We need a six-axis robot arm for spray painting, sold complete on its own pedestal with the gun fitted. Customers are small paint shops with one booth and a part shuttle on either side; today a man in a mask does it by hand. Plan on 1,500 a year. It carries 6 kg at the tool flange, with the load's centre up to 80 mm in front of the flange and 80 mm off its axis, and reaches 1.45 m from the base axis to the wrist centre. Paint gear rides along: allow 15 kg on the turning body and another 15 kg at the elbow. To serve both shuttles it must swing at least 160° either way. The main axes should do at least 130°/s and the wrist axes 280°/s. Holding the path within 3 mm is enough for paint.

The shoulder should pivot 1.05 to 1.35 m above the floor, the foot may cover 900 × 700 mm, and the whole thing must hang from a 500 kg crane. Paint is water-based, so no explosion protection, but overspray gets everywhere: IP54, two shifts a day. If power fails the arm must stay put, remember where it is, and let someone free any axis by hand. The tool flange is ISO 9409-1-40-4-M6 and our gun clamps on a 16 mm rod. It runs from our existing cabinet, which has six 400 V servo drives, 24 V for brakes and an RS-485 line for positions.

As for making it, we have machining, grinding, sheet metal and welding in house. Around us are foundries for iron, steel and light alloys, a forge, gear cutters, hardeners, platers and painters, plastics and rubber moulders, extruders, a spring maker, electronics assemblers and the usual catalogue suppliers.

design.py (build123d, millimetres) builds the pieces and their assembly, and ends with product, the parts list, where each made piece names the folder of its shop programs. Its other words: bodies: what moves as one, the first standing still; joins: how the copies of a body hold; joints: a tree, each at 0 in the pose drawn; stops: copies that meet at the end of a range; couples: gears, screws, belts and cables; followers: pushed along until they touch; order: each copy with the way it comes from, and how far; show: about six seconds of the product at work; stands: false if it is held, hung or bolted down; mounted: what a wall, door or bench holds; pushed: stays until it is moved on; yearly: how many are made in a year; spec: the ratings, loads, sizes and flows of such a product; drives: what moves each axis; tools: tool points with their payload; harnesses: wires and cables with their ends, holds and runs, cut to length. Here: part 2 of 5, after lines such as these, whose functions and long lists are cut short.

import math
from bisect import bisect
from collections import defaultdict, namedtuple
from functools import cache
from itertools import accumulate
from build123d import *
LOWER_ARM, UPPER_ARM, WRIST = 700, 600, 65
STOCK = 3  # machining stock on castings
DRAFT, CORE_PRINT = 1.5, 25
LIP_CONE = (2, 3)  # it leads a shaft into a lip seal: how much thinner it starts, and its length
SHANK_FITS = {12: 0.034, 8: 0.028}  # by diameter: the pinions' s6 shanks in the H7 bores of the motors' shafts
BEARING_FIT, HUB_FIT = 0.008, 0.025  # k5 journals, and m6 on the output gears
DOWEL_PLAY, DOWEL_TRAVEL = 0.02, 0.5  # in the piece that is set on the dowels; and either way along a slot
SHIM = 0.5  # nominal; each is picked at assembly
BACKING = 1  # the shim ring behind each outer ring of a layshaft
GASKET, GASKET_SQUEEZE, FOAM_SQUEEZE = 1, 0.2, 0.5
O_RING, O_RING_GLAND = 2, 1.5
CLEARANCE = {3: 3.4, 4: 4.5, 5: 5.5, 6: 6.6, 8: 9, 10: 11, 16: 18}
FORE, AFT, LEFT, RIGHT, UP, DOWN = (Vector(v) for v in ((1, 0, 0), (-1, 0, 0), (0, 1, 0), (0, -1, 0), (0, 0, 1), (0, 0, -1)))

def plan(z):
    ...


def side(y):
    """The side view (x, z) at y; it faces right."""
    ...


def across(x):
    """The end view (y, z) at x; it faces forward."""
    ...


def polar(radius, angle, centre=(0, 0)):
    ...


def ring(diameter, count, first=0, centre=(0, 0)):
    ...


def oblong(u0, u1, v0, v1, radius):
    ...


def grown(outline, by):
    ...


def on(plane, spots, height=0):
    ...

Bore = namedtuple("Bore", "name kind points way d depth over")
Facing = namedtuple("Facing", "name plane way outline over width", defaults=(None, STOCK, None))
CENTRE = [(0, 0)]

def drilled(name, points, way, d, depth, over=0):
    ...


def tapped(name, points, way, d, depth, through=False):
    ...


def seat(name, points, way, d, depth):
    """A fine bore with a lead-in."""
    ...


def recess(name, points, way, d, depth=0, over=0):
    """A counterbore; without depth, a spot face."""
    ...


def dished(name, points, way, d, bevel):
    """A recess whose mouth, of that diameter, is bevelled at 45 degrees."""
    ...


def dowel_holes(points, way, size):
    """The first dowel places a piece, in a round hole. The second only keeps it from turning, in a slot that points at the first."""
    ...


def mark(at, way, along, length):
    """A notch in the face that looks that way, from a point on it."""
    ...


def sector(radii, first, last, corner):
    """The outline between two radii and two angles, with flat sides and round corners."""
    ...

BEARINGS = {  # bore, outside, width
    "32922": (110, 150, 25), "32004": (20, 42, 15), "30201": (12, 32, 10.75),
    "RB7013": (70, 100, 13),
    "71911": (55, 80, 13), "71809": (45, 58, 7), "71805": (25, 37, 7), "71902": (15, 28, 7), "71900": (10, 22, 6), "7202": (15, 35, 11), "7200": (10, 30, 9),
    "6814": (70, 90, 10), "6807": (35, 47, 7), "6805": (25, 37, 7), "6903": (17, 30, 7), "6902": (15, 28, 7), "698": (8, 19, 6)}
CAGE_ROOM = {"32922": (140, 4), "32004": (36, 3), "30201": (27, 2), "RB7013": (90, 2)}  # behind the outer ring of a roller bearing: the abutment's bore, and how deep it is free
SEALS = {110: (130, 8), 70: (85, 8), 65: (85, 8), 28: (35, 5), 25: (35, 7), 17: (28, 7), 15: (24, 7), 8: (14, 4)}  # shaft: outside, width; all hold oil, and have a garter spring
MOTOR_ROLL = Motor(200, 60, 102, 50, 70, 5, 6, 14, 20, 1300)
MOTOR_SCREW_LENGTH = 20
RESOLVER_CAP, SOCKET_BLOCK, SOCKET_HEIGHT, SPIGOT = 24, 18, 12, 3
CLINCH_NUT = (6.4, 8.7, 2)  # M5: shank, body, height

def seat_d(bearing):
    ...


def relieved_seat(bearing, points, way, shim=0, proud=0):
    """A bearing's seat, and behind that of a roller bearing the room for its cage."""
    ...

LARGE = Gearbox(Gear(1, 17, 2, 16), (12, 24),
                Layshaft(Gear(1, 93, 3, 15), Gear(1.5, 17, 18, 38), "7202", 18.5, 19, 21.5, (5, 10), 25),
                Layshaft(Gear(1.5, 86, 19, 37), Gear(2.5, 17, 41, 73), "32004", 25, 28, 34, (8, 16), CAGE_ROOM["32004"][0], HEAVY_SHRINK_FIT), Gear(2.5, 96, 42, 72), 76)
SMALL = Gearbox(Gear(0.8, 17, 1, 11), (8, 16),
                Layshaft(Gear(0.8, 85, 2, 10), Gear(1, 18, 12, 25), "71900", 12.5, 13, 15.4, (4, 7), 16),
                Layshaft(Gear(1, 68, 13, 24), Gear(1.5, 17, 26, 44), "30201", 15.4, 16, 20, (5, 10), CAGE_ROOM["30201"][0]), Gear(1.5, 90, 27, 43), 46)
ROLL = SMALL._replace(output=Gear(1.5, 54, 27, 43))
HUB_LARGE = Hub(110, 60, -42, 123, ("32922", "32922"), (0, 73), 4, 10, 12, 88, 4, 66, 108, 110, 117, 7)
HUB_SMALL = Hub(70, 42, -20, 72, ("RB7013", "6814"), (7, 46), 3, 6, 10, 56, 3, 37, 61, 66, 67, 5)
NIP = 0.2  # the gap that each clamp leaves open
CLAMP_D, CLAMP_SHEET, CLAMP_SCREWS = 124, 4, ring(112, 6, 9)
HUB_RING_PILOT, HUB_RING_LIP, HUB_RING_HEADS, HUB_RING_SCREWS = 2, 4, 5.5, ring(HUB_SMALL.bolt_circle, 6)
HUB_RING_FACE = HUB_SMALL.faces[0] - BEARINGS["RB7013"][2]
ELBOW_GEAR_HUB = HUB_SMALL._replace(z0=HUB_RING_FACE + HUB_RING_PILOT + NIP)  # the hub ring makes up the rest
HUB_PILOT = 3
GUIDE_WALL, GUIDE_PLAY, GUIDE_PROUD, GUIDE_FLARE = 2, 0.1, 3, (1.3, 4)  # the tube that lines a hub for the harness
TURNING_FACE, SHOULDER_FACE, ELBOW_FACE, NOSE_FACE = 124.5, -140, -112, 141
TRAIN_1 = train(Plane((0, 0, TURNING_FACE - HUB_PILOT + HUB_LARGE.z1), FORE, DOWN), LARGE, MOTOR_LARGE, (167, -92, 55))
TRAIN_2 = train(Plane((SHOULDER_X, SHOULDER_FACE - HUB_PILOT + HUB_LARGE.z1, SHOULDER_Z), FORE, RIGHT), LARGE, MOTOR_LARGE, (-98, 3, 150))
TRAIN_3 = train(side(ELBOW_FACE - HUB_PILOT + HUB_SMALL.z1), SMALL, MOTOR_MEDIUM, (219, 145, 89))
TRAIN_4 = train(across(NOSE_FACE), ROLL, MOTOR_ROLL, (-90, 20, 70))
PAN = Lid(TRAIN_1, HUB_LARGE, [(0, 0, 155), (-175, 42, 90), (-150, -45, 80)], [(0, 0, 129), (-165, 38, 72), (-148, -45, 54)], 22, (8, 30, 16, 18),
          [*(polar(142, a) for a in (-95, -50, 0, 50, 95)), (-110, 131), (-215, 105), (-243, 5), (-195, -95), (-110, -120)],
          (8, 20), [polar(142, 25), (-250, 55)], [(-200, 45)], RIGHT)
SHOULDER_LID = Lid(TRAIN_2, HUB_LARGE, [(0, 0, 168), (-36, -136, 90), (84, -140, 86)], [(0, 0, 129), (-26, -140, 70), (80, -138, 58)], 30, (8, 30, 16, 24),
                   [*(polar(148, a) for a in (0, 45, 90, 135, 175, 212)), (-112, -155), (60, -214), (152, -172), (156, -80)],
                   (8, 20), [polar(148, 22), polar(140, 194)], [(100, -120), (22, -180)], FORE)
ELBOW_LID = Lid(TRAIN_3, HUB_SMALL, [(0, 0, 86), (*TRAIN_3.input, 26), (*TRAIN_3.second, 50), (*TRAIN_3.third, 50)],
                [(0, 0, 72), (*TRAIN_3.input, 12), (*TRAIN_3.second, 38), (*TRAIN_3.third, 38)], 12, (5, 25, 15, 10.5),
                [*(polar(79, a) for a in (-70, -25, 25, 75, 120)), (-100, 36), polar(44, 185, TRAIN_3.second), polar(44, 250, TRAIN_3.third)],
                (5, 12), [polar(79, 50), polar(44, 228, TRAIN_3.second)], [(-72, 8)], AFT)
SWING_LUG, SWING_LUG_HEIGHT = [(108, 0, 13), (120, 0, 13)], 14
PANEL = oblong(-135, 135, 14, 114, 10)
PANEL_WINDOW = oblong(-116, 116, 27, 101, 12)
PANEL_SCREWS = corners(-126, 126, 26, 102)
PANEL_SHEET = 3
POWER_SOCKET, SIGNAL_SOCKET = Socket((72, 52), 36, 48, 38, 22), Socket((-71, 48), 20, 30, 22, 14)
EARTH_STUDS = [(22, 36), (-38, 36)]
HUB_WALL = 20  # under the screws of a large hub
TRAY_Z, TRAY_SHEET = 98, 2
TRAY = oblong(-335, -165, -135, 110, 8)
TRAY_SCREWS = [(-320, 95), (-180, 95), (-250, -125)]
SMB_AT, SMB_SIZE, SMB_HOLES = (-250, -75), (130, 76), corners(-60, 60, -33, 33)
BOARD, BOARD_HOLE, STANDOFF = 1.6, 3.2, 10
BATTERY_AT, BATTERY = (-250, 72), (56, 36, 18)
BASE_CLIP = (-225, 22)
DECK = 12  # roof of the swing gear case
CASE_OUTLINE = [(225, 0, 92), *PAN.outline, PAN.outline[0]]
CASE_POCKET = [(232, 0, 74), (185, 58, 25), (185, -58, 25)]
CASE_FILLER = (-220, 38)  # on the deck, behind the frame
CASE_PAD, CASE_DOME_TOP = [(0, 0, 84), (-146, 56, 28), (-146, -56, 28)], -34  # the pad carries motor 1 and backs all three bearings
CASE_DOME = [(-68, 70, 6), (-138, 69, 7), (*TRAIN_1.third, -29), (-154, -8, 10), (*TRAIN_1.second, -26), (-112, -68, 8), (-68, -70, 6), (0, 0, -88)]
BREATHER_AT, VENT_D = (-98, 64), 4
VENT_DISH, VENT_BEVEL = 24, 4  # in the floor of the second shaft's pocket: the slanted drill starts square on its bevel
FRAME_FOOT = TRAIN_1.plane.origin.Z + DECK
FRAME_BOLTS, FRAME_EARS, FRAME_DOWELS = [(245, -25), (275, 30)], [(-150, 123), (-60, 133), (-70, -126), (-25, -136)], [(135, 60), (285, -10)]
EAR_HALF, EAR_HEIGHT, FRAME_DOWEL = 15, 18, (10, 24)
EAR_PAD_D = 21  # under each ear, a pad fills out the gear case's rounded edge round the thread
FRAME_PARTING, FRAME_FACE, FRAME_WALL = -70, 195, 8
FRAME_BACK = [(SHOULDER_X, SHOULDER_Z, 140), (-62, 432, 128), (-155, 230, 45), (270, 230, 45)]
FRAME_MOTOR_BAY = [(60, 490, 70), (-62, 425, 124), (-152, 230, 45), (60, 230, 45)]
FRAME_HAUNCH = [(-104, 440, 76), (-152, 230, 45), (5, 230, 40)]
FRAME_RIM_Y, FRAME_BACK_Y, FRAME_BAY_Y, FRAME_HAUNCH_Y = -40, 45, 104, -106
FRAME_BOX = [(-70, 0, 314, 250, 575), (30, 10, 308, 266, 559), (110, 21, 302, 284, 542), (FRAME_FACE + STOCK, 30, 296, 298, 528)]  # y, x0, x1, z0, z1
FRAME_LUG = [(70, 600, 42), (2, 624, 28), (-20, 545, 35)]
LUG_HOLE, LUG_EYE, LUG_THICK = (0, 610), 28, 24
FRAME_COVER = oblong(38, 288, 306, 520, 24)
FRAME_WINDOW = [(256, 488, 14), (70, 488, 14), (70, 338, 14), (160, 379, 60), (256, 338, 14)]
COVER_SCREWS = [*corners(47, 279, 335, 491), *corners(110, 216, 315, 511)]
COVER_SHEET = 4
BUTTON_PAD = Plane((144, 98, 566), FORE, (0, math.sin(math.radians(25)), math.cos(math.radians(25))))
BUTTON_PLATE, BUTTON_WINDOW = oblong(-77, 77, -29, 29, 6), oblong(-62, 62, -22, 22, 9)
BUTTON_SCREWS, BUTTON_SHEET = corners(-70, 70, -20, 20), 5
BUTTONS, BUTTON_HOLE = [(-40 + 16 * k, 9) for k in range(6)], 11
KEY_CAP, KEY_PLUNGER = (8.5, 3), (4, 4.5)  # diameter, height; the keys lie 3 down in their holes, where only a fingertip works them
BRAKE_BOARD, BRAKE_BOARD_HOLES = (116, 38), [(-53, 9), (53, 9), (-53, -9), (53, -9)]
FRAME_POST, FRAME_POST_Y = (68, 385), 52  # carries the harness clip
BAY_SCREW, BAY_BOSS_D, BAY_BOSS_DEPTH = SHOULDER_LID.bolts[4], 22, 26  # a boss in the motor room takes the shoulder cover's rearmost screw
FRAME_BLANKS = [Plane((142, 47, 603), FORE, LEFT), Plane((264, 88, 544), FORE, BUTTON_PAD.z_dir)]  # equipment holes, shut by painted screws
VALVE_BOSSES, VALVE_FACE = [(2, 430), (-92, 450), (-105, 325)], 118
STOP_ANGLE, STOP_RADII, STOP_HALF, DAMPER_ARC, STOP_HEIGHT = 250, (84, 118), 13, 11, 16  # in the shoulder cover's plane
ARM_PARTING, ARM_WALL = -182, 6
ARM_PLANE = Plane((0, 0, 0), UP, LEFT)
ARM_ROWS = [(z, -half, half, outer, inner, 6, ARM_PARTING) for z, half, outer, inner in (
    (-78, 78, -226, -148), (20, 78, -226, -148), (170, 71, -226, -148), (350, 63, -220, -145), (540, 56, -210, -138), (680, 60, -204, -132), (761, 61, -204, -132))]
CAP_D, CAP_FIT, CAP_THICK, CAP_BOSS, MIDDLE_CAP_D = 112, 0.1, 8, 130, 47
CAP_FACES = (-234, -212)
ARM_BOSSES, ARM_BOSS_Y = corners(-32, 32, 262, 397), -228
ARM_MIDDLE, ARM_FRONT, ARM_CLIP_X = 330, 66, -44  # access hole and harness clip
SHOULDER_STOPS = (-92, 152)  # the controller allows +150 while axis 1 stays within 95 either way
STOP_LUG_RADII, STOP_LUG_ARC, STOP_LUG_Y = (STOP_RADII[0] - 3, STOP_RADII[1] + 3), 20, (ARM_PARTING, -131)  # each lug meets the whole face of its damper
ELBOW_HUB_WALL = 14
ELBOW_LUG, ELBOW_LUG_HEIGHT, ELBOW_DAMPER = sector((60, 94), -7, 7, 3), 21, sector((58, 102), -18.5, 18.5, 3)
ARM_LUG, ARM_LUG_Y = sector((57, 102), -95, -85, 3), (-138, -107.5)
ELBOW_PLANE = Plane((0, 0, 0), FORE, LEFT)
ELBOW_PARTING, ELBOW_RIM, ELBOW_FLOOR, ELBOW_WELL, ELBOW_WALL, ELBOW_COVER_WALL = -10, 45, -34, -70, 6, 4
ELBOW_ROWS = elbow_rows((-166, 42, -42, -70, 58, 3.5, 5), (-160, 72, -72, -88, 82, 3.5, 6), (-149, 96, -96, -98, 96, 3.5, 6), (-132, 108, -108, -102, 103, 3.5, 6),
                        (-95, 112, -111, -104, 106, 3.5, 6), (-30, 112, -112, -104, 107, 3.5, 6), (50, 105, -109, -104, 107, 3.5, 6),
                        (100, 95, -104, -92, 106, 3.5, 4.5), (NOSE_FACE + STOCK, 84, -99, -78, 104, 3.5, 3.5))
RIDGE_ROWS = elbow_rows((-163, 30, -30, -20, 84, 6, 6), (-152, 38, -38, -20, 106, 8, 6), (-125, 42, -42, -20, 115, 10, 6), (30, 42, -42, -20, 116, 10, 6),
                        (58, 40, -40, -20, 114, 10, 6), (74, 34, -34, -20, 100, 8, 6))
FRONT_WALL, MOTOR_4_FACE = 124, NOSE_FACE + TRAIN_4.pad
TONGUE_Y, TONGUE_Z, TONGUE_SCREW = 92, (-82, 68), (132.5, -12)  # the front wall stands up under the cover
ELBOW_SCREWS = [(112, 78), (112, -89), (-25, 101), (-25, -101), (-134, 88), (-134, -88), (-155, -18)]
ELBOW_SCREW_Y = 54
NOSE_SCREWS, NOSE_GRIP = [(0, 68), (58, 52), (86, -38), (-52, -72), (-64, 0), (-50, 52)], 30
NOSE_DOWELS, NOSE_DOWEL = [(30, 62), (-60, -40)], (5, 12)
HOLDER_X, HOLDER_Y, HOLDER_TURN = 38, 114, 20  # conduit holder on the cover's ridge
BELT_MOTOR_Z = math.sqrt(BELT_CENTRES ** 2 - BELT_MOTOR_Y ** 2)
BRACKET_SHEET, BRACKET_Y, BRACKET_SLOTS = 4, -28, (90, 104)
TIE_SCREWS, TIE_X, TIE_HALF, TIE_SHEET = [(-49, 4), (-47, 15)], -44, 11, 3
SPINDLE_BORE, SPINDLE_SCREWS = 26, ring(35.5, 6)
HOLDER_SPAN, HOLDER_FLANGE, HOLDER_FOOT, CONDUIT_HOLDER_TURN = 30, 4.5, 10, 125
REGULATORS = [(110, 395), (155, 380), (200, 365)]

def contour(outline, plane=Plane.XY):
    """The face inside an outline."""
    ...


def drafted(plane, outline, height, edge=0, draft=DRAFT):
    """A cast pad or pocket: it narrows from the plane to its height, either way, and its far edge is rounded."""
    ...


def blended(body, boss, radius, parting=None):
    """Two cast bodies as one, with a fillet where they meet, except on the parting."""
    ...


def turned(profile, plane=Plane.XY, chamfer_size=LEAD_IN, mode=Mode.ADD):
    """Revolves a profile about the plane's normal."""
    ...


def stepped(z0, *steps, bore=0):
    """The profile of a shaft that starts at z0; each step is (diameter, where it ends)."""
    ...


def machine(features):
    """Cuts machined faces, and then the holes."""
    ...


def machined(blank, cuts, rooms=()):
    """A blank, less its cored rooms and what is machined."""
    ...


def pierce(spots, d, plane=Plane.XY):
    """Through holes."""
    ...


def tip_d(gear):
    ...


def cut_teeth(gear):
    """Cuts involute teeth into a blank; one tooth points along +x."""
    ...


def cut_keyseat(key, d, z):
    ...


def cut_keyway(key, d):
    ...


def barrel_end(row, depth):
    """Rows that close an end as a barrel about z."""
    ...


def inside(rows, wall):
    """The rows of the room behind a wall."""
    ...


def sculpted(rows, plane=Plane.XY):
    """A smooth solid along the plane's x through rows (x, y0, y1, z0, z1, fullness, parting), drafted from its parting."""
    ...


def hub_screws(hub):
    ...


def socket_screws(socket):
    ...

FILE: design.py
def make_connector_plate():
    with BuildPart() as plate:
        extrude(contour(PANEL), PANEL_SHEET)
        pierce(PANEL_SCREWS, CLEARANCE[5])
        pierce(EARTH_STUDS, 5)
        for socket in (POWER_SOCKET, SIGNAL_SOCKET):
            pierce([socket.at], socket.d + 0.5)
            pierce(socket_screws(socket), 3)
    return plate.part


def gasket(outline, window, screws, size):
    with BuildPart() as sheet:
        extrude(contour(outline), GASKET + GASKET_SQUEEZE)
        extrude(contour(window), GASKET + GASKET_SQUEEZE, mode=Mode.SUBTRACT)
        pierce(screws, CLEARANCE[size])
    return sheet.part


def make_base_gasket():
    return gasket(PANEL, PANEL_WINDOW, PANEL_SCREWS, 5)


def shifted(spots, by):
    return [(u + by[0], v + by[1]) for u, v in spots]


BATTERY_SLOTS = shifted([(0, -BATTERY[1] / 2 - 1), (0, BATTERY[1] / 2 + 1)], BATTERY_AT)


def make_board_tray():
    """Carries the measurement board, the battery and the first harness clip."""
    with BuildPart() as tray:
        extrude(contour(TRAY), TRAY_SHEET)
        pierce(TRAY_SCREWS, CLEARANCE[5])
        pierce([BASE_CLIP], CLINCH_NUT[0])
        pierce(shifted(SMB_HOLES, SMB_AT), CLEARANCE[3])
        pierce(BATTERY_SLOTS, 7)
    return tray.part


def circuit_board(size, holes):
    with BuildPart() as board:
        with BuildSketch():
            Rectangle(*size)
            with Locations(*holes):
                Circle(BOARD_HOLE / 2, mode=Mode.SUBTRACT)
        extrude(amount=BOARD)
    return board.part


def make_measurement_board():
    return circuit_board(SMB_SIZE, SMB_HOLES)


def make_brake_release_board():
    return circuit_board(BRAKE_BOARD, BRAKE_BOARD_HOLES)


# ================================================================ gears and shafts of axes 1 to 4
def journal(bearing):
    bore = BEARINGS[bearing][0]
    return bore + (BEARING_FIT if bore < HUB_SMALL.d else HUB_FIT)


def middle(gear):
    return (gear.z0 + gear.z1) / 2


def pinion_profile(box):
    return stepped(box.pinion.z0 - box.shank[1], (box.shank[0] + SHANK_FITS[box.shank[0]], box.pinion.z0), (tip_d(box.pinion), box.pinion.z1))


def motor_pinion(box):
    """Its shank is chilled and pressed into the motor's shaft, which is propped from behind to spare the bearings."""
    with BuildPart() as pinion:
        turned(pinion_profile(box), chamfer_size=0.3)
        cut_teeth(box.pinion)
    return pinion.part


def layshaft_profile(box, shaft):
    width = BEARINGS[shaft.bearing][2] - 0.5
    return stepped(-width, (journal(shaft.bearing), 0), (shaft.shoulder, shaft.wheel.z0 - 1), (shaft.seat + shaft.fit, shaft.wheel.z1), (shaft.collar, shaft.pinion.z0),
                   (tip_d(shaft.pinion), shaft.pinion.z1), (shaft.shoulder + 1, box.room), (journal(shaft.bearing), box.room + width))


def layshaft(box, shaft):
    with BuildPart() as part:
        turned(layshaft_profile(box, shaft), chamfer_size=0.3)
        cut_teeth(shaft.pinion)
        cut_keyseat(shaft.key, shaft.seat, middle(shaft.wheel))
    return part.part


def wheel_profile(gear, bore):
    return stepped(gear.z0, (tip_d(gear), gear.z1), bore=bore)


def keyed_wheel(gear, bore, key):
    with BuildPart() as wheel:
        turned(wheel_profile(gear, bore), chamfer_size=0.3)
        cut_teeth(gear)
        cut_keyway(key, bore)
    return wheel.part


def make_large_motor_pinion():
    return motor_pinion(LARGE)


def make_large_first_wheel():
    return keyed_wheel(LARGE.second.wheel, LARGE.second.seat, LARGE.second.key)


def make_large_second_shaft():
    return layshaft(LARGE, LARGE.second)


def make_large_second_wheel():
    return keyed_wheel(LARGE.third.wheel, LARGE.third.seat, LARGE.third.key)


def make_large_third_shaft():
    return layshaft(LARGE, LARGE.third)


def make_small_motor_pinion():
    return motor_pinion(SMALL)


def make_small_first_wheel():
    return keyed_wheel(SMALL.second.wheel, SMALL.second.seat, SMALL.second.key)


def make_small_second_shaft():
    return layshaft(SMALL, SMALL.second)


def make_small_second_wheel():
    return keyed_wheel(SMALL.third.wheel, SMALL.third.seat, SMALL.third.key)


def make_small_third_shaft():
    return layshaft(SMALL, SMALL.third)


def hub_shoulder(hub):
    return hub.d + 2 + 2 * hub.shoulder


def output_profile(box, hub):
    shoulder, fit = hub_shoulder(hub), journal(hub.bearings[0])
    return stepped(hub.z0, (fit, hub.faces[0]), (shoulder, box.output.z0), (tip_d(box.output), box.output.z1), (shoulder, hub.faces[1]), (fit, hub.z1), bore=hub.bore)


def output_cuts(hub):
    cuts = [tapped("hub screws", on(plan(hub.z1), hub_screws(hub)), UP, hub.screw, hub.screw + 10)]
    if hub is ELBOW_GEAR_HUB:
        cuts.append(tapped("hub ring screws", on(plan(hub.z0), HUB_RING_SCREWS), DOWN, 5, 11))
    return cuts


def output_gear(box, hub):
    with BuildPart() as gear:
        turned(output_profile(box, hub), chamfer_size=0.8)
        machine(output_cuts(hub))
        cut_teeth(box.output)
    return gear.part


def make_large_output_gear():
    return output_gear(LARGE, HUB_LARGE)


def make_elbow_output_gear():
    return output_gear(SMALL, ELBOW_GEAR_HUB)


HUB_RING_PROFILE = stepped(HUB_SMALL.z0, (HUB_SMALL.d, HUB_RING_FACE - HUB_RING_LIP), (hub_shoulder(HUB_SMALL), HUB_RING_FACE),
                           (HUB_SMALL.d - 0.02, HUB_RING_FACE + HUB_RING_PILOT), bore=HUB_SMALL.bore)
HUB_RING_CUTS = [recess("screw heads", on(plan(HUB_SMALL.z0), HUB_RING_SCREWS), DOWN, 10, HUB_RING_HEADS),
                 drilled("screws", on(plan(HUB_SMALL.z0), HUB_RING_SCREWS), DOWN, CLEARANCE[5], ELBOW_GEAR_HUB.z0 - HUB_SMALL.z0)]


def make_elbow_hub_ring():
    """It clamps the crossed roller bearing's inner ring on the gear, and the lip seal runs on it."""
    return machined(plain(HUB_RING_PROFILE), HUB_RING_CUTS)


def make_elbow_clamp_ring():
    """It clamps the crossed roller bearing's outer ring in the housing."""
    with BuildPart() as clamp:
        turned(stepped(0, (CLAMP_D, CLAMP_SHEET), bore=CAGE_ROOM["RB7013"][0]), chamfer_size=0)
        pierce(CLAMP_SCREWS, CLEARANCE[5])
    return clamp.part


# The roll gear's neck reaches back into a lip seal in the front wall, so the wrist's shafts pass through gearbox 4 dry and touch no seal in it.
ROLL_NECK, ROLL_BORE, ROLL_NECK_END, ROLL_PILOT = 25, 19, -9, SPINDLE_BORE - 0.03
ROLL_GEAR_PROFILE = [(ROLL_BORE, ROLL_NECK_END), (ROLL_NECK - LIP_CONE[0], ROLL_NECK_END),
                     *stepped(ROLL_NECK_END + LIP_CONE[1], (ROLL_NECK, ROLL.output.z0), (tip_d(ROLL.output), ROLL.output.z1), (50, ROLL.room), (ROLL_PILOT, ROLL.room + 4), bore=ROLL_BORE)[1:]]
ROLL_GEAR_CUTS = [recess("screw heads", on(plan(ROLL.output.z0), SPINDLE_SCREWS), DOWN, 9.5, 6),
                  drilled("spindle screws", on(plan(ROLL.output.z0 + 6), SPINDLE_SCREWS), DOWN, CLEARANCE[5], 13)]


def make_roll_output_gear():
    with BuildPart() as gear:
        turned(ROLL_GEAR_PROFILE)
        machine(ROLL_GEAR_CUTS)
        cut_teeth(ROLL.output)
    return gear.part


def hub_washer(hub):
    """One washer under all the screws of a hub."""
    with BuildPart() as washer:
        turned(stepped(0, (hub.d - 2, hub.washer), bore=hub.bore + 2), chamfer_size=0)
        pierce(hub_screws(hub), CLEARANCE[hub.screw])
    return washer.part


def make_large_hub_washer():
    return hub_washer(HUB_LARGE)


def make_elbow_hub_washer():
    return hub_washer(HUB_SMALL)


def bearing_shim(hub):
    """Behind the outer ring in the cover, it preloads a pair of taper roller bearings, or puts a ball bearing in the middle of its end play."""
    code = hub.bearings[1]
    return plain(stepped(0, (BEARINGS[code][1] - 0.5, SHIM), bore=CAGE_ROOM.get(code, SEALS[hub.d])[0]), 0)


def make_large_bearing_shim():
    return bearing_shim(HUB_LARGE)


def make_elbow_bearing_shim():
    return bearing_shim(HUB_SMALL)


def guide_profile(hub, wall):
    """It lines a hub, the wall that this is bolted to and the washer, and is flared at both ends."""
    outside, top = hub.bore - GUIDE_PLAY, hub.z1 + wall + hub.washer + GUIDE_PROUD
    bore, (rise, run) = hub.bore - 2 * GUIDE_WALL, GUIDE_FLARE
    return [*stepped(hub.z0, (outside, top), bore=bore + 2 * rise), (bore, top - run), (bore, hub.z0 + run)]


LARGE_GUIDE_PROFILE, ELBOW_GUIDE_PROFILE = guide_profile(HUB_LARGE, HUB_WALL), guide_profile(HUB_SMALL, ELBOW_HUB_WALL)


def make_large_cable_guide():
    return plain(LARGE_GUIDE_PROFILE, 0)


def make_elbow_cable_guide():
    return plain(ELBOW_GUIDE_PROFILE, 0)


# ================================================================ gear covers and the walls that face them
def layshaft_places(drive):
    return [(drive.box.third, drive.third), (drive.box.second, drive.second)]


def layshaft_circles(drive):
    return [(*at, BEARINGS[shaft.bearing][1] / 2) for shaft, at in layshaft_places(drive)]


def layshaft_seats(drive, plane, height, way):
    return [cut for shaft, at in layshaft_places(drive) for cut in relieved_seat(shaft.bearing, on(plane, [at], height), way, BACKING)]


def layshaft_bosses(drive, wall):
    """They back the bearings' seats on the motor's side."""
    depths = (relieved_seat(shaft.bearing, [], UP, BACKING)[-1].depth for shaft, _ in layshaft_places(drive))
    return [drafted(drive.plane, [boss], -depth - wall, 3) for boss, depth in zip(grown(layshaft_circles(drive), wall + 3), depths)]


def main_seats(hub, code, plane, height, way, length, shim=0, proud=0):
    """The seat of a main bearing, and behind it that of its lip seal."""
    cuts = relieved_seat(code, on(plane, CENTRE, height), way, shim, proud)
    return [*cuts, seat("lip seal", [cuts[0].points[0] - way * cuts[-1].depth], way, SEALS[hub.d][0], length - cuts[-1].depth + 0.5)]


def motor_screws(drive):
    return ring(drive.motor.bolt_circle, 4, 45, drive.input)


def case_cuts(lid, plane, proud=0):
    """What a gear case has for its cover, its bearings and its motor."""
    drive, hub, way = lid.train, lid.hub, plane.z_dir
    mouth = hub.faces[0] - proud
    return [*main_seats(hub, hub.bearings[0], plane, mouth, way, mouth - drive.pad, proud=proud), *layshaft_seats(drive, plane, 0, way),
            tapped("cover screws", on(plane, lid.bolts, hub.split), way, lid.screw[0], lid.screw[1] - lid.screw[2] + 2),
            seat("dowels", on(plane, lid.dowels, hub.split), way, lid.dowel[0], lid.dowel[1] / 2),
            drilled("pinion passage", on(plane, [drive.input]), way, drive.motor.shaft + 5, -drive.pad),
            seat("motor spigot", on(plane, [drive.input], drive.pad), -way, drive.motor.spigot + 0.04, SPIGOT + O_RING_GLAND),
            tapped("motor screws", on(plane, motor_screws(drive), drive.pad), -way, drive.motor.screw, MOTOR_SCREW_LENGTH - drive.motor.flange + 2)]


def motor_square(drive, margin, corner):
    (u, v), half = drive.input, drive.motor.square / 2 + margin
    return oblong(u - half, u + half, v - half, v + half, corner)


def motor_pad(drive, hub_radius):
    """The raised face round a hub and the motor beside it."""
    (u, v), square = drive.input, motor_square(drive, 3, 14)
    return [(0, 0, hub_radius), *(square[1:3] if abs(u) > abs(v) else square[2:4])]


def notch(lid, bolt, radius):
    """The slot from a screw's head to the nearest edge of its cover."""
    edge = contour(lid.outline).outer_wire().closest_points(bolt)[0]
    return [(*bolt, radius), (edge.X, edge.Y, radius)]


def lid_cuts(lid):
    drive, hub, (size, _, grip, pocket) = lid.train, lid.hub, lid.screw
    return [Facing("joint face", plan(hub.split), DOWN),
            *main_seats(hub, hub.bearings[1], Plane.XY, drive.box.room, DOWN, hub.boss - drive.box.room, SHIM, drive.box.room - hub.faces[1]),
            *layshaft_seats(drive, Plane.XY, drive.box.room, DOWN),
            *dowel_holes(on(plan(hub.split), lid.dowels), DOWN, lid.dowel),
            recess("seal boss", [UP * hub.boss], UP, SEALS[hub.d][0] + 4 * hub.wall, over=STOCK + 1),
            mark(UP * hub.boss + lid.mark * (SEALS[hub.d][0] / 2 + 5), UP, lid.mark, hub.wall),
            *(Facing("screw notch", plan(hub.split + grip), UP, notch(lid, bolt, pocket / 2), hub.dome - hub.split - grip) for bolt in lid.bolts),
            drilled("cover screws", on(plan(hub.split + grip), lid.bolts), UP, CLEARANCE[size], grip),
            recess("plug face", on(plan(hub.dome - 3), lid.plugs), UP, 18, over=4),
            tapped("oil plug", on(plan(hub.dome - 3), lid.plugs), UP, 10, hub.wall + 4, through=True)]


def lid_outside(lid, lugs):
    hub, start = lid.hub, lid.hub.split - STOCK
    with BuildPart() as casting:
        add(drafted(plan(start), lid.outline, hub.dome - start, lid.edge, 2))
        add(drafted(plan(hub.dome - 1), [(0, 0, SEALS[hub.d][0] / 2 + 2 * hub.wall)], hub.boss + STOCK - hub.dome + 1, 0, 25))
        add(lugs)
    return casting.part


def cored_hole(hub):
    return [(0, 0, SEALS[hub.d][0] / 2 - 2)]


def lid_room(lid, backings):
    """Bosses stand round the bearings and behind the screws' notches; each backing is an outline and how far it hangs from the ceiling."""
    drive, hub = lid.train, lid.hub
    start, ceiling = hub.split - STOCK, hub.dome - hub.wall
    bosses = [(0, 0, BEARINGS[hub.bearings[1]][1] / 2), *grown(layshaft_circles(drive), 2.5), *((*bolt, lid.screw[3] / 2) for bolt in lid.bolts)]
    with BuildPart() as room:
        add(drafted(plan(start), lid.room, ceiling - start, 8, 2))
        add([drafted(plan(ceiling + 1), [boss], drive.box.room - ceiling - 1, 0, 3) for boss in grown(bosses, hub.wall + 1)], mode=Mode.SUBTRACT)
        add([drafted(plan(ceiling + 1), outline, -depth - 1, 0, 3) for outline, depth in backings], mode=Mode.SUBTRACT)
        add([drafted(plan(ceiling + 1), [(*plug, 11)], -8, 0, 5) for plug in lid.plugs], mode=Mode.SUBTRACT)
        add(drafted(plan(start), cored_hole(hub), hub.boss - start + CORE_PRINT, 0, 2))
    return room.part


def gear_pan_casting():
    """The outside, and the room in it."""
    return lid_outside(PAN, drafted(plan(HUB_LARGE.dome - 3), SWING_LUG, SWING_LUG_HEIGHT + 3, 2)), lid_room(PAN, [(sector((76, 140), -12, 12, 6), 9)])


def make_gear_pan():
    outside, room = gear_pan_casting()
    return machined(outside, lid_cuts(PAN), [room])


STOP_FACE, EXTRA_STOP_FACE = HUB_LARGE.dome + 2, HUB_LARGE.dome - 8
STOP_PLANE = plan(STOP_FACE).rotated((0, 0, STOP_ANGLE))
STOP_SCREW, *STOP_DOWELS = [polar(sum(STOP_RADII) / 2, a) for a in (0, -9, 9)]  # two hardened dowels take the blow
STOP_DOWEL, STOP_GRIP = (8, 20), 12
STOP_PAD = [(*polar(sum(STOP_RADII) / 2 + 3, STOP_ANGLE + a), 19) for a in (-16, 16)]
STOP_BACKING = sector((74, 140), STOP_ANGLE - 18, STOP_ANGLE + 18, 6)  # solid from the main bearing's boss outwards
EXTRA_STOP_SEAT, EXTRA_STOP_HOLES = [(-100, 12, 9), (-172, 32, 9), (-172, -32, 9), (-100, -12, 9)], [(-110, 13), (-110, -13), (-138, -13)]
FRONT_STOP_ANGLE, COVER_HOLES = 38, [polar(110, 19), (62, -132)]


def front_stop(spots):
    """The front seat for a bolt-on stop is the rear one, mirrored and turned."""
    return [(*polar(math.hypot(u, v), FRONT_STOP_ANGLE + math.degrees(math.atan2(v, -u))), *radius) for u, v, *radius in spots[::-1]]


EXTRA_STOP_SEATS = [EXTRA_STOP_SEAT, front_stop(EXTRA_STOP_SEAT)]
SHOULDER_COVER_CUTS = [
    *lid_cuts(SHOULDER_LID),
    Facing("stop pad", plan(STOP_FACE), UP, STOP_PAD), *(Facing("extra stop seat", plan(EXTRA_STOP_FACE), UP, outline, HUB_LARGE.dome - EXTRA_STOP_FACE) for outline in EXTRA_STOP_SEATS),
    tapped("stop screw", on(STOP_PLANE, [STOP_SCREW]), UP, 10, 17), seat("stop dowels", on(STOP_PLANE, STOP_DOWELS), UP, STOP_DOWEL[0], STOP_DOWEL[1] / 2),
    tapped("extra stop screws", on(plan(EXTRA_STOP_FACE), EXTRA_STOP_HOLES + front_stop(EXTRA_STOP_HOLES)), UP, 6, 9),
    tapped("equipment holes", on(plan(HUB_LARGE.dome), COVER_HOLES), UP, 6, 9)]
NOTCH_BLEND = 4

def shoulder_cover_casting():
    """The screws' notches are cast with blended rims, and only their floors are milled."""
    pad = drafted(plan(HUB_LARGE.dome - 3), STOP_PAD, STOP_FACE + STOCK + 3 - HUB_LARGE.dome, 0, 10)
    bosses = [*EXTRA_STOP_HOLES[:2], *front_stop(EXTRA_STOP_HOLES[:2]), COVER_HOLES[0]]
    backings = [(STOP_BACKING, 18), *((grown(outline, 11), 8.5) for outline in EXTRA_STOP_SEATS), *(([(*spot, 9)], 19) for spot in bosses)]
    *_, grip, pocket = SHOULDER_LID.screw
    outside, floor = lid_outside(SHOULDER_LID, pad), plan(HUB_LARGE.split + grip + 2)
    dome, flange = outside.split(floor, Keep.BOTH)
    notches = [drafted(floor.offset(-1), notch(SHOULDER_LID, bolt, pocket / 2 + 0.5), 35, 0, -3) for bolt in SHOULDER_LID.bolts]
    with BuildPart() as casting:
        add(dome)
        add(notches, mode=Mode.SUBTRACT)
        fillet([rim for rim in new_edges(dome, *notches, combined=casting.part) if rim.center().Z > floor.origin.Z + 0.1], NOTCH_BLEND)
        add(flange)
    return casting.part, lid_room(SHOULDER_LID, backings)


def make_shoulder_cover():
    outside, room = shoulder_cover_casting()
    return machined(outside, SHOULDER_COVER_CUTS, [room])


def elbow_lug():
    return drafted(plan(HUB_SMALL.dome - 3), ELBOW_LUG, ELBOW_LUG_HEIGHT + 3)


def elbow_gear_cover_casting():
    boss = drafted(plan(HUB_SMALL.dome - 1), grown(layshaft_circles(TRAIN_3)[:1], 8), 3, 0, 30)
    web = [(*at, 12) for at in (TRAIN_3.third, TRAIN_3.second)]
    start = HUB_SMALL.split - STOCK
    ledge = drafted(plan(start), grown(ELBOW_DAMPER, 1), HUB_SMALL.dome - start, 0, 2)  # under the lug and its damper
    return lid_outside(ELBOW_LID, [ledge, elbow_lug(), boss]), lid_room(ELBOW_LID, [(sector((46, 80), -13, 13, 4), 7), (web, 9)])


def make_elbow_gear_cover():
    outside, room = elbow_gear_cover_casting()
    return machined(outside, lid_cuts(ELBOW_LID), [room])


def make_elbow_damper():
    with BuildPart() as damper:
        extrude(contour(ELBOW_DAMPER), -ELBOW_LUG_HEIGHT)
        with Locations(DOWN * (HUB_SMALL.dome + ELBOW_LUG_HEIGHT)):
            add(elbow_lug(), mode=Mode.SUBTRACT)
    return damper.part


def stop_sector(first, arc):
    with BuildPart() as sector:
        with BuildSketch(Plane.XZ.rotated((0, 0, first))):
            with Locations((STOP_RADII[0], 0)):
                Rectangle(STOP_RADII[1] - STOP_RADII[0], STOP_HEIGHT, align=Align.MIN)
        revolve(axis=Axis.Z, revolution_arc=arc)
    return sector.part


STOP_CUTS = [seat("dowels", on(Plane.XY, STOP_DOWELS), DOWN, STOP_DOWEL[0] + DOWEL_PLAY, STOP_DOWEL[1] / 2 + 1),
             recess("screw head", on(plan(STOP_HEIGHT), [STOP_SCREW]), UP, 18, STOP_HEIGHT - STOP_GRIP), drilled("screw", on(plan(STOP_GRIP), [STOP_SCREW]), UP, CLEARANCE[10], STOP_GRIP)]


def make_stop_block():
    return machined(stop_sector(-STOP_HALF, 2 * STOP_HALF), STOP_CUTS)


def make_shoulder_damper():
    """It bears the stretched arm's weight with 9 MPa. The controller brakes the arm before it; after a crash at speed, block and dampers are renewed."""
    return stop_sector(-DAMPER_ARC / 2, DAMPER_ARC)


# ================================================================ swing gear case: axis 1, drawn with its open side up
def vent_way(centre, radius, heading, z, slope, length):
    """It is drilled from inside a bearing's pocket, through the pocket's mouth; a positive slope leads toward +z, a negative one toward -z."""
    along = FORE.rotate(Axis.Y, -slope).rotate(Axis.Z, heading)
    return drilled("vent way", [Vector(*polar(radius, heading, centre), z)], -along, VENT_D, length, VENT_D)


VENT_FLOOR = BEARINGS[LARGE.second.bearing][2] + BACKING
CASE_CUTS = [Facing("joint face", plan(HUB_LARGE.split), UP), Facing("motor face", plan(TRAIN_1.pad), DOWN), *case_cuts(PAN, Plane.XY),
             *dished("vent dish", on(plan(-VENT_FLOOR), [TRAIN_1.second]), UP, VENT_DISH, VENT_BEVEL),
             drilled("frame screws", on(Plane.XY, FRAME_BOLTS), UP, CLEARANCE[10], DECK), tapped("filler", on(Plane.XY, [CASE_FILLER]), UP, 10, DECK + STOCK, through=True),
             tapped("breather", on(plan(TRAIN_1.pad), [BREATHER_AT]), DOWN, 10, CASE_DOME_TOP - TRAIN_1.pad + 1, through=True),
             tapped("frame ears", on(plan(-DECK), FRAME_EARS), DOWN, 10, 20), seat("frame dowels", on(plan(-DECK), FRAME_DOWELS), DOWN, FRAME_DOWEL[0], DECK + 1)]
CASE_VENTS = [vent_way((0, 0), SEALS[HUB_LARGE.d][0] / 2, 180, -31, 15, 29),
              vent_way(TRAIN_1.third, LARGE.third.shim / 2, 0, -18, -45, 20),
              vent_way(TRAIN_1.second, (VENT_DISH - VENT_BEVEL) / 2, -30, -VENT_FLOOR - VENT_BEVEL / 2, -40, 26)]


def swing_case_outside(stock=0):
    top = HUB_LARGE.split + STOCK
    with BuildPart() as casting:
        add(drafted(plan(top), CASE_OUTLINE, -top - DECK - STOCK, 16))
        add([drafted(Plane.XY, [(*ear, EAR_PAD_D / 2)], -DECK - STOCK) for ear in FRAME_EARS])
        if not stock:
            machine([Facing("frame face", plan(-DECK), DOWN)])
        add(drafted(plan(-DECK + 1), CASE_PAD, TRAIN_1.pad - STOCK + DECK - 1, 12))
    return casting.part


def swing_case_rooms():
    top = HUB_LARGE.split + STOCK
    with BuildPart() as gear_room:
        add(drafted(plan(top), PAN.room, -top, 2.5))
        add(drafted(plan(1), cored_hole(HUB_LARGE), TRAIN_1.pad - CORE_PRINT, 0, 2))
        add(drafted(plan(1), CASE_DOME, CASE_DOME_TOP - 1, 2.5))
    return gear_room.part, drafted(plan(top), CASE_POCKET, -top, 2.5)


def make_swing_gear_case():
    return machined(swing_case_outside(), CASE_CUTS + CASE_VENTS, swing_case_rooms())


# ================================================================ frame: gear case of axis 2, and room for motors 1 and 2
MOTOR_2_PAD = motor_pad(TRAIN_2, 86)
MOTOR_2_FACE = Facing("motor face", TRAIN_2.plane.offset(TRAIN_2.pad), LEFT, motor_square(TRAIN_2, 3, 14))
EARS = [(x, -v, LEFT if v < 0 else RIGHT) for x, v in FRAME_EARS]
FRAME_CUTS = [
    Facing("foot", plan(FRAME_FOOT), DOWN),
    tapped("gear case screws", on(TRAIN_1.plane, FRAME_BOLTS, -DECK), DOWN, 10, 16),
    drilled("ears", on(TRAIN_1.plane, FRAME_EARS, -DECK), DOWN, CLEARANCE[10], EAR_HEIGHT + STOCK),
    *dowel_holes(on(TRAIN_1.plane, FRAME_DOWELS, -DECK), DOWN, FRAME_DOWEL),
    Facing("gear cover face", TRAIN_2.plane.offset(HUB_LARGE.split), RIGHT, grown(SHOULDER_LID.outline, 1.5), 12, 48),
    Facing("side cover face", side(FRAME_FACE), LEFT),
    *(Facing("ear", side(y - way.Y * 12), way, oblong(x - EAR_HALF - 8, x + EAR_HALF + 8, FRAME_FOOT + EAR_HEIGHT, FRAME_FOOT + EAR_HEIGHT + 22, 10.5), 28) for x, y, way in EARS),
    MOTOR_2_FACE, *case_cuts(SHOULDER_LID, TRAIN_2.plane),
    *(cut for face in FRAME_BLANKS for cut in (recess("equipment face", [face.origin], face.z_dir, 22, over=6), tapped("equipment hole", [face.origin], face.z_dir, 8, 12))),
    tapped("side cover screws", on(side(FRAME_FACE), COVER_SCREWS), LEFT, 6, 13, through=True),
    tapped("harness clip", on(side(FRAME_POST_Y), [FRAME_POST]), LEFT, 5, 10),
    recess("valve bosses", on(side(VALVE_FACE), VALVE_BOSSES), LEFT, 25, over=STOCK + 1),
    tapped("valve plate screws", on(side(VALVE_FACE), VALVE_BOSSES), LEFT, 6, 14),
    drilled("lifting eye", on(side(FRAME_PARTING - LUG_THICK / 2), [LUG_HOLE]), RIGHT, LUG_EYE, LUG_THICK, 1),
    Facing("button pad", BUTTON_PAD, BUTTON_PAD.z_dir, oblong(-94, 94, -37, 37, 14), 10),
    Facing("button window", BUTTON_PAD.offset(-48), BUTTON_PAD.z_dir, BUTTON_WINDOW, 48),
    tapped("button plate screws", on(BUTTON_PAD, BUTTON_SCREWS), BUTTON_PAD.z_dir, 5, 12)]


def frame_box(wall=0):
    """The box over motor 2, which flows out of the frame toward the side cover."""
    return Solid.make_loft([contour(grown(oblong(*sizes, 34), -wall), side(y)).outer_wire() for y, *sizes in FRAME_BOX])


def frame_outside():
    parting, rim = side(FRAME_PARTING), TRAIN_2.plane.offset(TRAIN_2.plane.origin.Y - FRAME_PARTING)
    left = blended(drafted(parting, FRAME_MOTOR_BAY, FRAME_PARTING - FRAME_BAY_Y, 34), frame_box(), 14, parting)
    left = blended(drafted(parting, FRAME_BACK, FRAME_PARTING - FRAME_BACK_Y, 30), left, 10, parting)
    left = blended(left, drafted(rim, SHOULDER_LID.outline, FRAME_PARTING - FRAME_RIM_Y, 20), 8, parting)
    with BuildPart() as casting:
        add(blended(left, drafted(parting, FRAME_LUG, -LUG_THICK / 2, 5, 3), 4, parting))
        add(drafted(rim, SHOULDER_LID.outline, HUB_LARGE.split + STOCK + FRAME_PARTING - TRAIN_2.plane.origin.Y))
        add(drafted(parting, FRAME_BACK, 14, 12))
        add(drafted(parting, FRAME_HAUNCH, FRAME_PARTING - FRAME_HAUNCH_Y, 20))
        add(drafted(parting, FRAME_LUG, LUG_THICK / 2, 5, 3))
        add(drafted(BUTTON_PAD.offset(-50), [(76, 28, 10), (-76, 28, 10), (-80, -75, 10), (80, -75, 10)], 50 + STOCK, 0, 5))
        add(drafted(parting, oblong(53, 235, 560, 607, 5), FRAME_PARTING - 31))
        add([drafted(side(FRAME_BAY_Y - 6), [(*spot, 12)], FRAME_BAY_Y - 6 - VALVE_FACE - STOCK, 0, 3) for spot in VALVE_BOSSES])
        add(drafted(FRAME_BLANKS[0].offset(-20), [(0, 0, 11)], 20 + STOCK))
        for x, y, way in EARS:
            add(drafted(side(way.Y * 90), oblong(x - EAR_HALF, x + EAR_HALF, FRAME_FOOT - 25, FRAME_FOOT + EAR_HEIGHT + STOCK, 7), way.Y * (90 - 12) - y, 4))
        split(bisect_by=plan(FRAME_FOOT - STOCK))
    return casting.part


def frame_gear_room():
    return drafted(TRAIN_2.plane.offset(HUB_LARGE.split + STOCK), SHOULDER_LID.room, -HUB_LARGE.split - STOCK, 2.5)


def frame_motor_room():
    floor_y, parting = TRAIN_2.plane.origin.Y + FRAME_WALL, side(FRAME_PARTING)
    bay = [(-20, 510, 30), (-62, 425, 114), (-150, 250, 36), (-20, 250, 36)]
    boss = [(BAY_SCREW[0] + ahead, BAY_SCREW[1], BAY_BOSS_D / 2) for ahead in (0, BAY_BOSS_D / 2)]
    with BuildPart() as room:
        add(frame_box(FRAME_WALL))
        add(drafted(parting, grown(FRAME_BACK, -FRAME_WALL), FRAME_PARTING - FRAME_BACK_Y + FRAME_WALL, 22))
        add(drafted(parting, grown(FRAME_MOTOR_BAY, -FRAME_WALL), FRAME_PARTING - FRAME_BAY_Y + FRAME_WALL, 26))
        split(bisect_by=side(floor_y), keep=Keep.BOTTOM)
        split(bisect_by=side(FRAME_FACE - 13))
        with BuildPart():
            add(drafted(side(floor_y), bay, floor_y + 78, 12))
            split(bisect_by=across(12), keep=Keep.BOTTOM)
        add(drafted(side(floor_y - 50), grown(FRAME_HAUNCH, -FRAME_WALL - 4), floor_y - 50 - FRAME_HAUNCH_Y - FRAME_WALL, 14))
        split(bisect_by=plan(FRAME_FOOT + 24))
        add(drafted(TRAIN_2.plane, MOTOR_2_PAD, TRAIN_2.pad + 1.5), mode=Mode.SUBTRACT)
        add(drafted(MOTOR_2_FACE.plane.offset(2), grown(MOTOR_2_FACE.outline, -1.5), -2 - STOCK), mode=Mode.SUBTRACT)
        add(layshaft_bosses(TRAIN_2, FRAME_WALL), mode=Mode.SUBTRACT)
        add(drafted(TRAIN_2.plane.offset(HUB_LARGE.split), boss, -BAY_BOSS_DEPTH, 3), mode=Mode.SUBTRACT)
        add([drafted(face, [(0, 0, 10)], -21) for face in FRAME_BLANKS], mode=Mode.SUBTRACT)
        add(drafted(side(floor_y - 1), [(*FRAME_POST, 12)], floor_y - 1 - FRAME_POST_Y, 0, 3), mode=Mode.SUBTRACT)
        add(drafted(TRAIN_1.plane.offset(STOCK - DECK), grown(CASE_PAD, 3), -38, 12))
        extrude(contour(FRAME_WINDOW, side(FRAME_FACE + STOCK)), 20)
    return room.part


def make_frame():
    with BuildPart() as frame:
        add(frame_outside())
        add([frame_gear_room(), frame_motor_room()], mode=Mode.SUBTRACT)
        machine(FRAME_CUTS)
    return frame.part


def regulator_screws():
    return [(x, z + dz) for x, z in REGULATORS for dz in (-26, 26)]


def make_frame_cover():
    with BuildPart() as cover:
        extrude(contour(FRAME_COVER), COVER_SHEET)
        pierce(COVER_SCREWS, CLEARANCE[6])
        pierce(regulator_screws(), 4)
    return cover.part


def make_frame_gasket():
    return gasket(FRAME_COVER, FRAME_WINDOW, COVER_SCREWS, 6)


def make_button_plate():
    with BuildPart() as plate:
        extrude(contour(BUTTON_PLATE), BUTTON_SHEET)
        pierce(BUTTON_SCREWS, CLEARANCE[5])
        pierce(BRAKE_BOARD_HOLES, 3.6)
        pierce(BUTTONS, BUTTON_HOLE)
    return plate.part


def make_keypad():
    """It seals the button plate; each key has a plunger that ends half a millimetre over its switch."""
    with BuildPart() as mat:
        extrude(contour(BUTTON_PLATE), GASKET + GASKET_SQUEEZE)
        for (d, height), way in ((KEY_CAP, 1), (KEY_PLUNGER, -1)):
            add([drafted(Plane.XY, [(*spot, d / 2)], way * height, 0.5, 2) for spot in BUTTONS])
        pierce(BUTTON_SCREWS, CLEARANCE[5])
        pierce(BRAKE_BOARD_HOLES, CLEARANCE[3])
    return mat.part


# ================================================================ lower arm
ARM_HUBS = [(0, 0), (0, LOWER_ARM)]
ARM_HUB_Y = (SHOULDER_FACE - HUB_PILOT - HUB_WALL, ELBOW_FACE - HUB_PILOT - ELBOW_HUB_WALL)


def arm_hub_cuts(hub, at, face, washer_y, cap_y, zero):
    return [recess("hub face", on(side(face), [at]), LEFT, hub.d + 30, over=STOCK + 1),
            seat("hub pilot", on(side(face), [at]), LEFT, hub.d + 0.04, HUB_PILOT),
            mark(on(side(face), [at])[0] + zero * (hub.d / 2 + 8), LEFT, zero, 8),
            drilled("hub screws", on(side(face - HUB_PILOT), shifted(hub_screws(hub), at)), LEFT, CLEARANCE[hub.screw], face - HUB_PILOT - washer_y + STOCK),
            recess("cap face", on(side(cap_y), [at]), RIGHT, CAP_BOSS + 4, over=STOCK + 1),
            seat("cap seat", on(side(cap_y), [at]), RIGHT, CAP_D, CAP_THICK),
            recess("washer face", on(side(washer_y), [at]), RIGHT, hub.d, over=washer_y - cap_y)]


ARM_CUTS = [
    *arm_hub_cuts(HUB_LARGE, ARM_HUBS[0], SHOULDER_FACE, ARM_HUB_Y[0], CAP_FACES[0], SHOULDER_LID.mark),
    *arm_hub_cuts(HUB_SMALL, ARM_HUBS[1], ELBOW_FACE, ARM_HUB_Y[1], CAP_FACES[1], ELBOW_LID.mark),
    recess("equipment bosses", on(side(ARM_BOSS_Y), ARM_BOSSES), RIGHT, 26, over=STOCK + 1),
    tapped("equipment holes", on(side(ARM_BOSS_Y), ARM_BOSSES), RIGHT, 8, 12),
    seat("middle cap", on(across(ARM_FRONT), [(ARM_PARTING, ARM_MIDDLE)]), FORE, MIDDLE_CAP_D, 14),
    tapped("harness clip", on(across(ARM_CLIP_X), [(ARM_PARTING - 12, ARM_MIDDLE)]), FORE, 5, 10)]


def arm_body(wall=0):
    first, *rows, last = inside(ARM_ROWS, wall)
    return sculpted([*barrel_end((first[0] + wall, *first[1:]), first[2]), *rows, *barrel_end((last[0] - wall, *last[1:]), -last[2])[::-1]], ARM_PLANE)


def stop_lug(travel, way):
    """The outline of a lug whose flank lies flat on a shoulder damper at that end of the travel."""
    flank_angle = STOP_ANGLE + way * (STOP_HALF + DAMPER_ARC) + travel
    return sector(STOP_LUG_RADII, *sorted((flank_angle, flank_angle + way * STOP_LUG_ARC)), 3)


def lower_arm_outside():
    parting = side(ARM_PARTING)
    with BuildPart() as casting:
        add(blended(arm_body(), drafted(side(-200), [(0, 0, CAP_BOSS / 2 + 2)], -200 - CAP_FACES[0] + STOCK, 6, 2), 4))
        add(drafted(parting, [(0, 0, 71)], ARM_PARTING - SHOULDER_FACE - STOCK, 0, 3))
        add(drafted(parting, [(0, LOWER_ARM, CAP_BOSS / 2 + 2)], ARM_PARTING - CAP_FACES[1] + STOCK, 6, 2))
        add(drafted(parting, [(0, LOWER_ARM, CAP_BOSS / 2 + 2)], -55, 12, 2))
        add(drafted(side(ELBOW_FACE - 20), [(0, LOWER_ARM, 51)], -20 - STOCK, 0, 5))
        add(drafted(side(ARM_LUG_Y[0]), [(u, v + LOWER_ARM, r) for u, v, r in ARM_LUG], ARM_LUG_Y[0] - ARM_LUG_Y[1], 1.5))
        add([drafted(side(STOP_LUG_Y[0]), stop_lug(travel, way), STOP_LUG_Y[0] - STOP_LUG_Y[1], 1.5) for travel, way in zip(SHOULDER_STOPS, (-1, 1))])
        add([drafted(side(ARM_BOSS_Y + 22), [(*spot, 14.5)], 22 + STOCK, 0, 8) for spot in ARM_BOSSES])
    return casting.part


def lower_arm_room():
    with BuildPart() as room:
        add(arm_body(ARM_WALL))
        for at, cap_y in zip(ARM_HUBS, CAP_FACES):
            add(drafted(side(ARM_PARTING + 25), [(*at, CAP_D / 2 - 0.5)], ARM_PARTING + 25 - cap_y + 25, 0, 1))
        add(drafted(side(SHOULDER_FACE), [(0, 0, 76)], SHOULDER_FACE - ARM_HUB_Y[0] + 2, 0, 20), mode=Mode.SUBTRACT)
        add(drafted(side(ARM_PARTING), [(0, LOWER_ARM, 40)], ARM_PARTING - ARM_HUB_Y[1] + 2))
        for at, hub, face in zip(ARM_HUBS, (HUB_LARGE, HUB_SMALL), (SHOULDER_FACE, ELBOW_FACE)):
            add(drafted(side(ARM_PARTING), [(*at, hub.bore / 2 + 2)], ARM_PARTING - face - 25))
        add([drafted(side(ARM_BOSS_Y), [(*spot, 11)], -20, 0, 8) for spot in ARM_BOSSES], mode=Mode.SUBTRACT)
        add(drafted(across(-ARM_FRONT), [(ARM_PARTING - 12, ARM_MIDDLE, 11)], ARM_FRONT + ARM_CLIP_X, 0, 8), mode=Mode.SUBTRACT)
    return room.part


def make_lower_arm():
    with BuildPart() as arm:
        add(lower_arm_outside())
        add(lower_arm_room(), mode=Mode.SUBTRACT)
        machine(ARM_CUTS)
    return arm.part


# ================================================================ elbow housing, its cover and its nose
BRACKET_SCREWS = [(x, way * BELT_MOTOR_Z) for way in (1, -1) for x in BRACKET_SLOTS]
MOTOR_3_PAD = motor_pad(TRAIN_3, 54)
ELBOW_CUTS = [
    Facing("gear cover face", TRAIN_3.plane.offset(HUB_SMALL.split), RIGHT),
    Facing("nose face", TRAIN_4.plane, FORE),
    Facing("motor 3 face", TRAIN_3.plane.offset(TRAIN_3.pad), LEFT, MOTOR_3_PAD),
    Facing("motor 4 face", side(TRAIN_4.input[0] - MOTOR_ROLL.square / 2 - 3), LEFT, oblong(MOTOR_4_FACE - 22, MOTOR_4_FACE, -44, 44, 10.5), MOTOR_ROLL.square + 6),
    recess("clamp ring face", on(TRAIN_3.plane, CENTRE, HUB_SMALL.faces[0] - NIP), RIGHT, CLAMP_D + 2, over=STOCK),
    *case_cuts(ELBOW_LID, TRAIN_3.plane, NIP),
    tapped("clamp ring screws", on(TRAIN_3.plane, CLAMP_SCREWS, HUB_SMALL.faces[0] - NIP), RIGHT, 5, 9.5),
    tapped("cover screws", on(side(ELBOW_RIM), ELBOW_SCREWS), LEFT, 6, 13),
    tapped("tongue screw", on(side(TONGUE_Y), [TONGUE_SCREW]), LEFT, 6, 9),
    tapped("motor brackets", on(side(BRACKET_Y), BRACKET_SCREWS), LEFT, 5, 11),
    tapped("tie bracket", on(TRAIN_3.plane, TIE_SCREWS, TRAIN_3.pad), LEFT, 4, 8.5),
    *layshaft_seats(TRAIN_4, TRAIN_4.plane, 0, FORE),
    seat("roll gear seal", on(TRAIN_4.plane, CENTRE), FORE, *SEALS[ROLL_NECK]),
    seat("tail bearing", on(TRAIN_4.plane, CENTRE, -SEALS[ROLL_NECK][1]), FORE, seat_d("6902"), NOSE_FACE - SEALS[ROLL_NECK][1] - FRONT_WALL + 1),
    Bore("tail bearing", "back chamfer", on(TRAIN_4.plane, CENTRE), FORE, seat_d("6902"), NOSE_FACE - FRONT_WALL, 0),
    seat("motor 4 spigot", on(TRAIN_4.plane, [TRAIN_4.input]), FORE, MOTOR_ROLL.spigot + 0.04, 1 - TRAIN_4.pad),
    Bore("motor 4 spigot", "back chamfer", on(TRAIN_4.plane, [TRAIN_4.input]), FORE, MOTOR_ROLL.spigot + 0.04, -TRAIN_4.pad, 0),
    tapped("motor 4 screws", on(TRAIN_4.plane, motor_screws(TRAIN_4)), FORE, 5, 2 - TRAIN_4.pad, through=True),
    tapped("nose screws", on(TRAIN_4.plane, NOSE_SCREWS), FORE, 6, 12),
    seat("nose dowels", on(TRAIN_4.plane, NOSE_DOWELS), FORE, NOSE_DOWEL[0], NOSE_DOWEL[1] / 2)]


@cache
def elbow_body(wall=0):
    if not wall:
        return sculpted(ELBOW_ROWS, ELBOW_PLANE)
    rows = [(x + wall * share, y0 + wall, y1 - wall, z0 + wall, z1 - wall, *rest) for (x, y0, y1, z0, z1, *rest), share in zip(ELBOW_ROWS, (1, 0.8, 0.6, 0.2, 0, 0, 0, 0, 0.2))]
    return sculpted(rows, ELBOW_PLANE)


def motor_4_pad():
    return drafted(across(FRONT_WALL + 1), motor_square(TRAIN_4, 2, 6), MOTOR_4_FACE - 2 - FRONT_WALL - 1)


def elbow_outside(stock=0):
    with BuildPart() as casting:
        add(elbow_body())
        split(bisect_by=side(ELBOW_RIM + stock))
        split(bisect_by=TRAIN_3.plane.offset(HUB_SMALL.split + STOCK), keep=Keep.BOTTOM)
        with BuildPart():  # the tongue
            add(elbow_body(ELBOW_WALL))
            with BuildSketch(across(FRONT_WALL)):
                low, high = ([(ELBOW_RIM - 5, z), (ELBOW_RIM + STOCK + 1, z), (TONGUE_Y, 0.97 * z)] for z in TONGUE_Z)
                Polygon(*low, *high[::-1], align=None)
            extrude(amount=NOSE_FACE + STOCK - FRONT_WALL, mode=Mode.INTERSECT)
        add(motor_4_pad())
    return casting.part


def elbow_gear_room():
    """A cored boss on its floor takes the crossed roller bearing."""
    top = HUB_SMALL.faces[0] + 2
    with BuildPart() as room:
        add(drafted(TRAIN_3.plane.offset(HUB_SMALL.split + STOCK), ELBOW_LID.room, -HUB_SMALL.split - STOCK, 1.5))
        add(drafted(TRAIN_3.plane, [(0, 0, CLAMP_D / 2)], top, 0, 3), mode=Mode.SUBTRACT)
        add(drafted(TRAIN_3.plane.offset(top), cored_hole(HUB_SMALL), TRAIN_3.pad + ELBOW_WALL - top, 3, 3))
    return room.part

def elbow_motor_room():
    with BuildPart() as room:
        add(elbow_body(ELBOW_WALL))
        split(bisect_by=side(ELBOW_WELL), keep=Keep.BOTTOM)
        split(bisect_by=across(FRONT_WALL), keep=Keep.BOTTOM)
        add(drafted(side(ELBOW_WELL - 1), ELBOW_LID.outline, ELBOW_WELL - 1 - ELBOW_FLOOR, 8), mode=Mode.SUBTRACT)
        add(drafted(TRAIN_3.plane, MOTOR_3_PAD, TRAIN_3.pad - 2), mode=Mode.SUBTRACT)
        add([*layshaft_bosses(TRAIN_3, ELBOW_WALL), motor_4_pad()], mode=Mode.SUBTRACT)
        for way in (1, -1):
            add(drafted(side(-75), [(x, way * BELT_MOTOR_Z, 10) for x in BRACKET_SLOTS], -75 - BRACKET_Y), mode=Mode.SUBTRACT)
        for x, z in ELBOW_SCREWS:
            extrude(contour([(x, z, 6.5), (x * 1.2, z * 1.25, 9)], side(ELBOW_RIM + STOCK)), 130, dir=RIGHT, mode=Mode.SUBTRACT)
    return room.part


def make_elbow_housing():
    with BuildPart() as housing:
        add(elbow_outside())
        add([elbow_gear_room(), elbow_motor_room()], mode=Mode.SUBTRACT)
        machine(ELBOW_CUTS)
    return housing.part


ELBOW_HOLDER_SCREWS = ring(HOLDER_SPAN, 2, HOLDER_TURN, (HOLDER_X, 0))
ELBOW_COVER_CUTS = [
    Facing("joint face", side(ELBOW_RIM + GASKET), RIGHT), Facing("front edge", across(NOSE_FACE - GASKET), FORE),
    recess("tongue boss", on(side(TONGUE_Y), [TONGUE_SCREW]), RIGHT, 20, over=2),
    drilled("cover screws", on(side(ELBOW_SCREW_Y), ELBOW_SCREWS), LEFT, CLEARANCE[6], ELBOW_SCREW_Y - ELBOW_RIM - GASKET),
    recess("tongue screw pocket", on(side(TONGUE_Y + 5), [TONGUE_SCREW]), LEFT, 12, over=10),
    drilled("tongue screw", on(side(TONGUE_Y + 5), [TONGUE_SCREW]), LEFT, CLEARANCE[6], 5),
    recess("holder face", on(side(HOLDER_Y), [(HOLDER_X, 0)]), LEFT, 50, over=4),
    tapped("holder screws", on(side(HOLDER_Y), ELBOW_HOLDER_SCREWS), LEFT, 5, 12, through=True)]


NOTCH_REACH = 1.3
ELBOW_NOTCHES = [((x, z), (min(x, NOTCH_REACH * x), NOTCH_REACH * z)) for x, z in ELBOW_SCREWS]  # the front two open straight up and down
NOSE_NOTCHES = [((y, z), (NOTCH_REACH * y, NOTCH_REACH * z)) for y, z in NOSE_SCREWS]


def cast_notches(plane, notches, height):
    """Room for the screws' heads, each open toward its mouth."""
    return [drafted(plane, [(*screw, 6.5), (*mouth, 9)], height, 0, -DRAFT) for screw, mouth in notches]


def elbow_cover_outside():
    with BuildPart() as casting:
        add(elbow_body())
        add(sculpted(RIDGE_ROWS, ELBOW_PLANE))
        add(cast_notches(side(ELBOW_SCREW_Y), ELBOW_NOTCHES, -60), mode=Mode.SUBTRACT)
        split(bisect_by=side(ELBOW_RIM + GASKET - STOCK), keep=Keep.BOTTOM)
    return casting.part


def elbow_cover_room():
    with BuildPart() as room:
        add(elbow_body(ELBOW_COVER_WALL))
        add([drafted(side(110), [(*screw, 11.5), (*mouth, 14)], 75, 0, 2) for screw, mouth in ELBOW_NOTCHES], mode=Mode.SUBTRACT)
        add(drafted(side(110), [(*TONGUE_SCREW, 9.5)], 111 - TONGUE_Y, 0, 2), mode=Mode.SUBTRACT)
        add(drafted(side(83), oblong(-138, 15, -30, 30, 12), -25, 3.5, 10))
        split(bisect_by=side(ELBOW_RIM - 7), keep=Keep.BOTTOM)
    return room.part


@cache
def make_elbow_cover():
    return machined(elbow_cover_outside(), ELBOW_COVER_CUTS, [elbow_cover_room()])


def make_elbow_gasket():
    """It follows the cover's rim; drawn flat."""
    joint = side(ELBOW_RIM + GASKET)
    rim = make_elbow_cover().faces().filter_by(Axis.Y).sort_by(Axis.Y)[0]
    with BuildPart() as sheet:
        extrude(joint.to_local_coords(rim), GASKET + GASKET_SQUEEZE, dir=UP)
    return sheet.part


def make_elbow_front_gasket():
    """A foam strip on the cover's front edge; drawn flat."""
    front = make_elbow_cover().faces().filter_by(Axis.X).sort_by(Axis.X)[-1]
    outline = Wire([edge if edge.length > 20 else Edge.make_line(edge @ 0, edge @ 1) for edge in front.edges()])
    with BuildPart() as strip:
        extrude(across(NOSE_FACE - GASKET).to_local_coords(Face(outline)), GASKET + FOAM_SQUEEZE, dir=UP)
    return strip.part
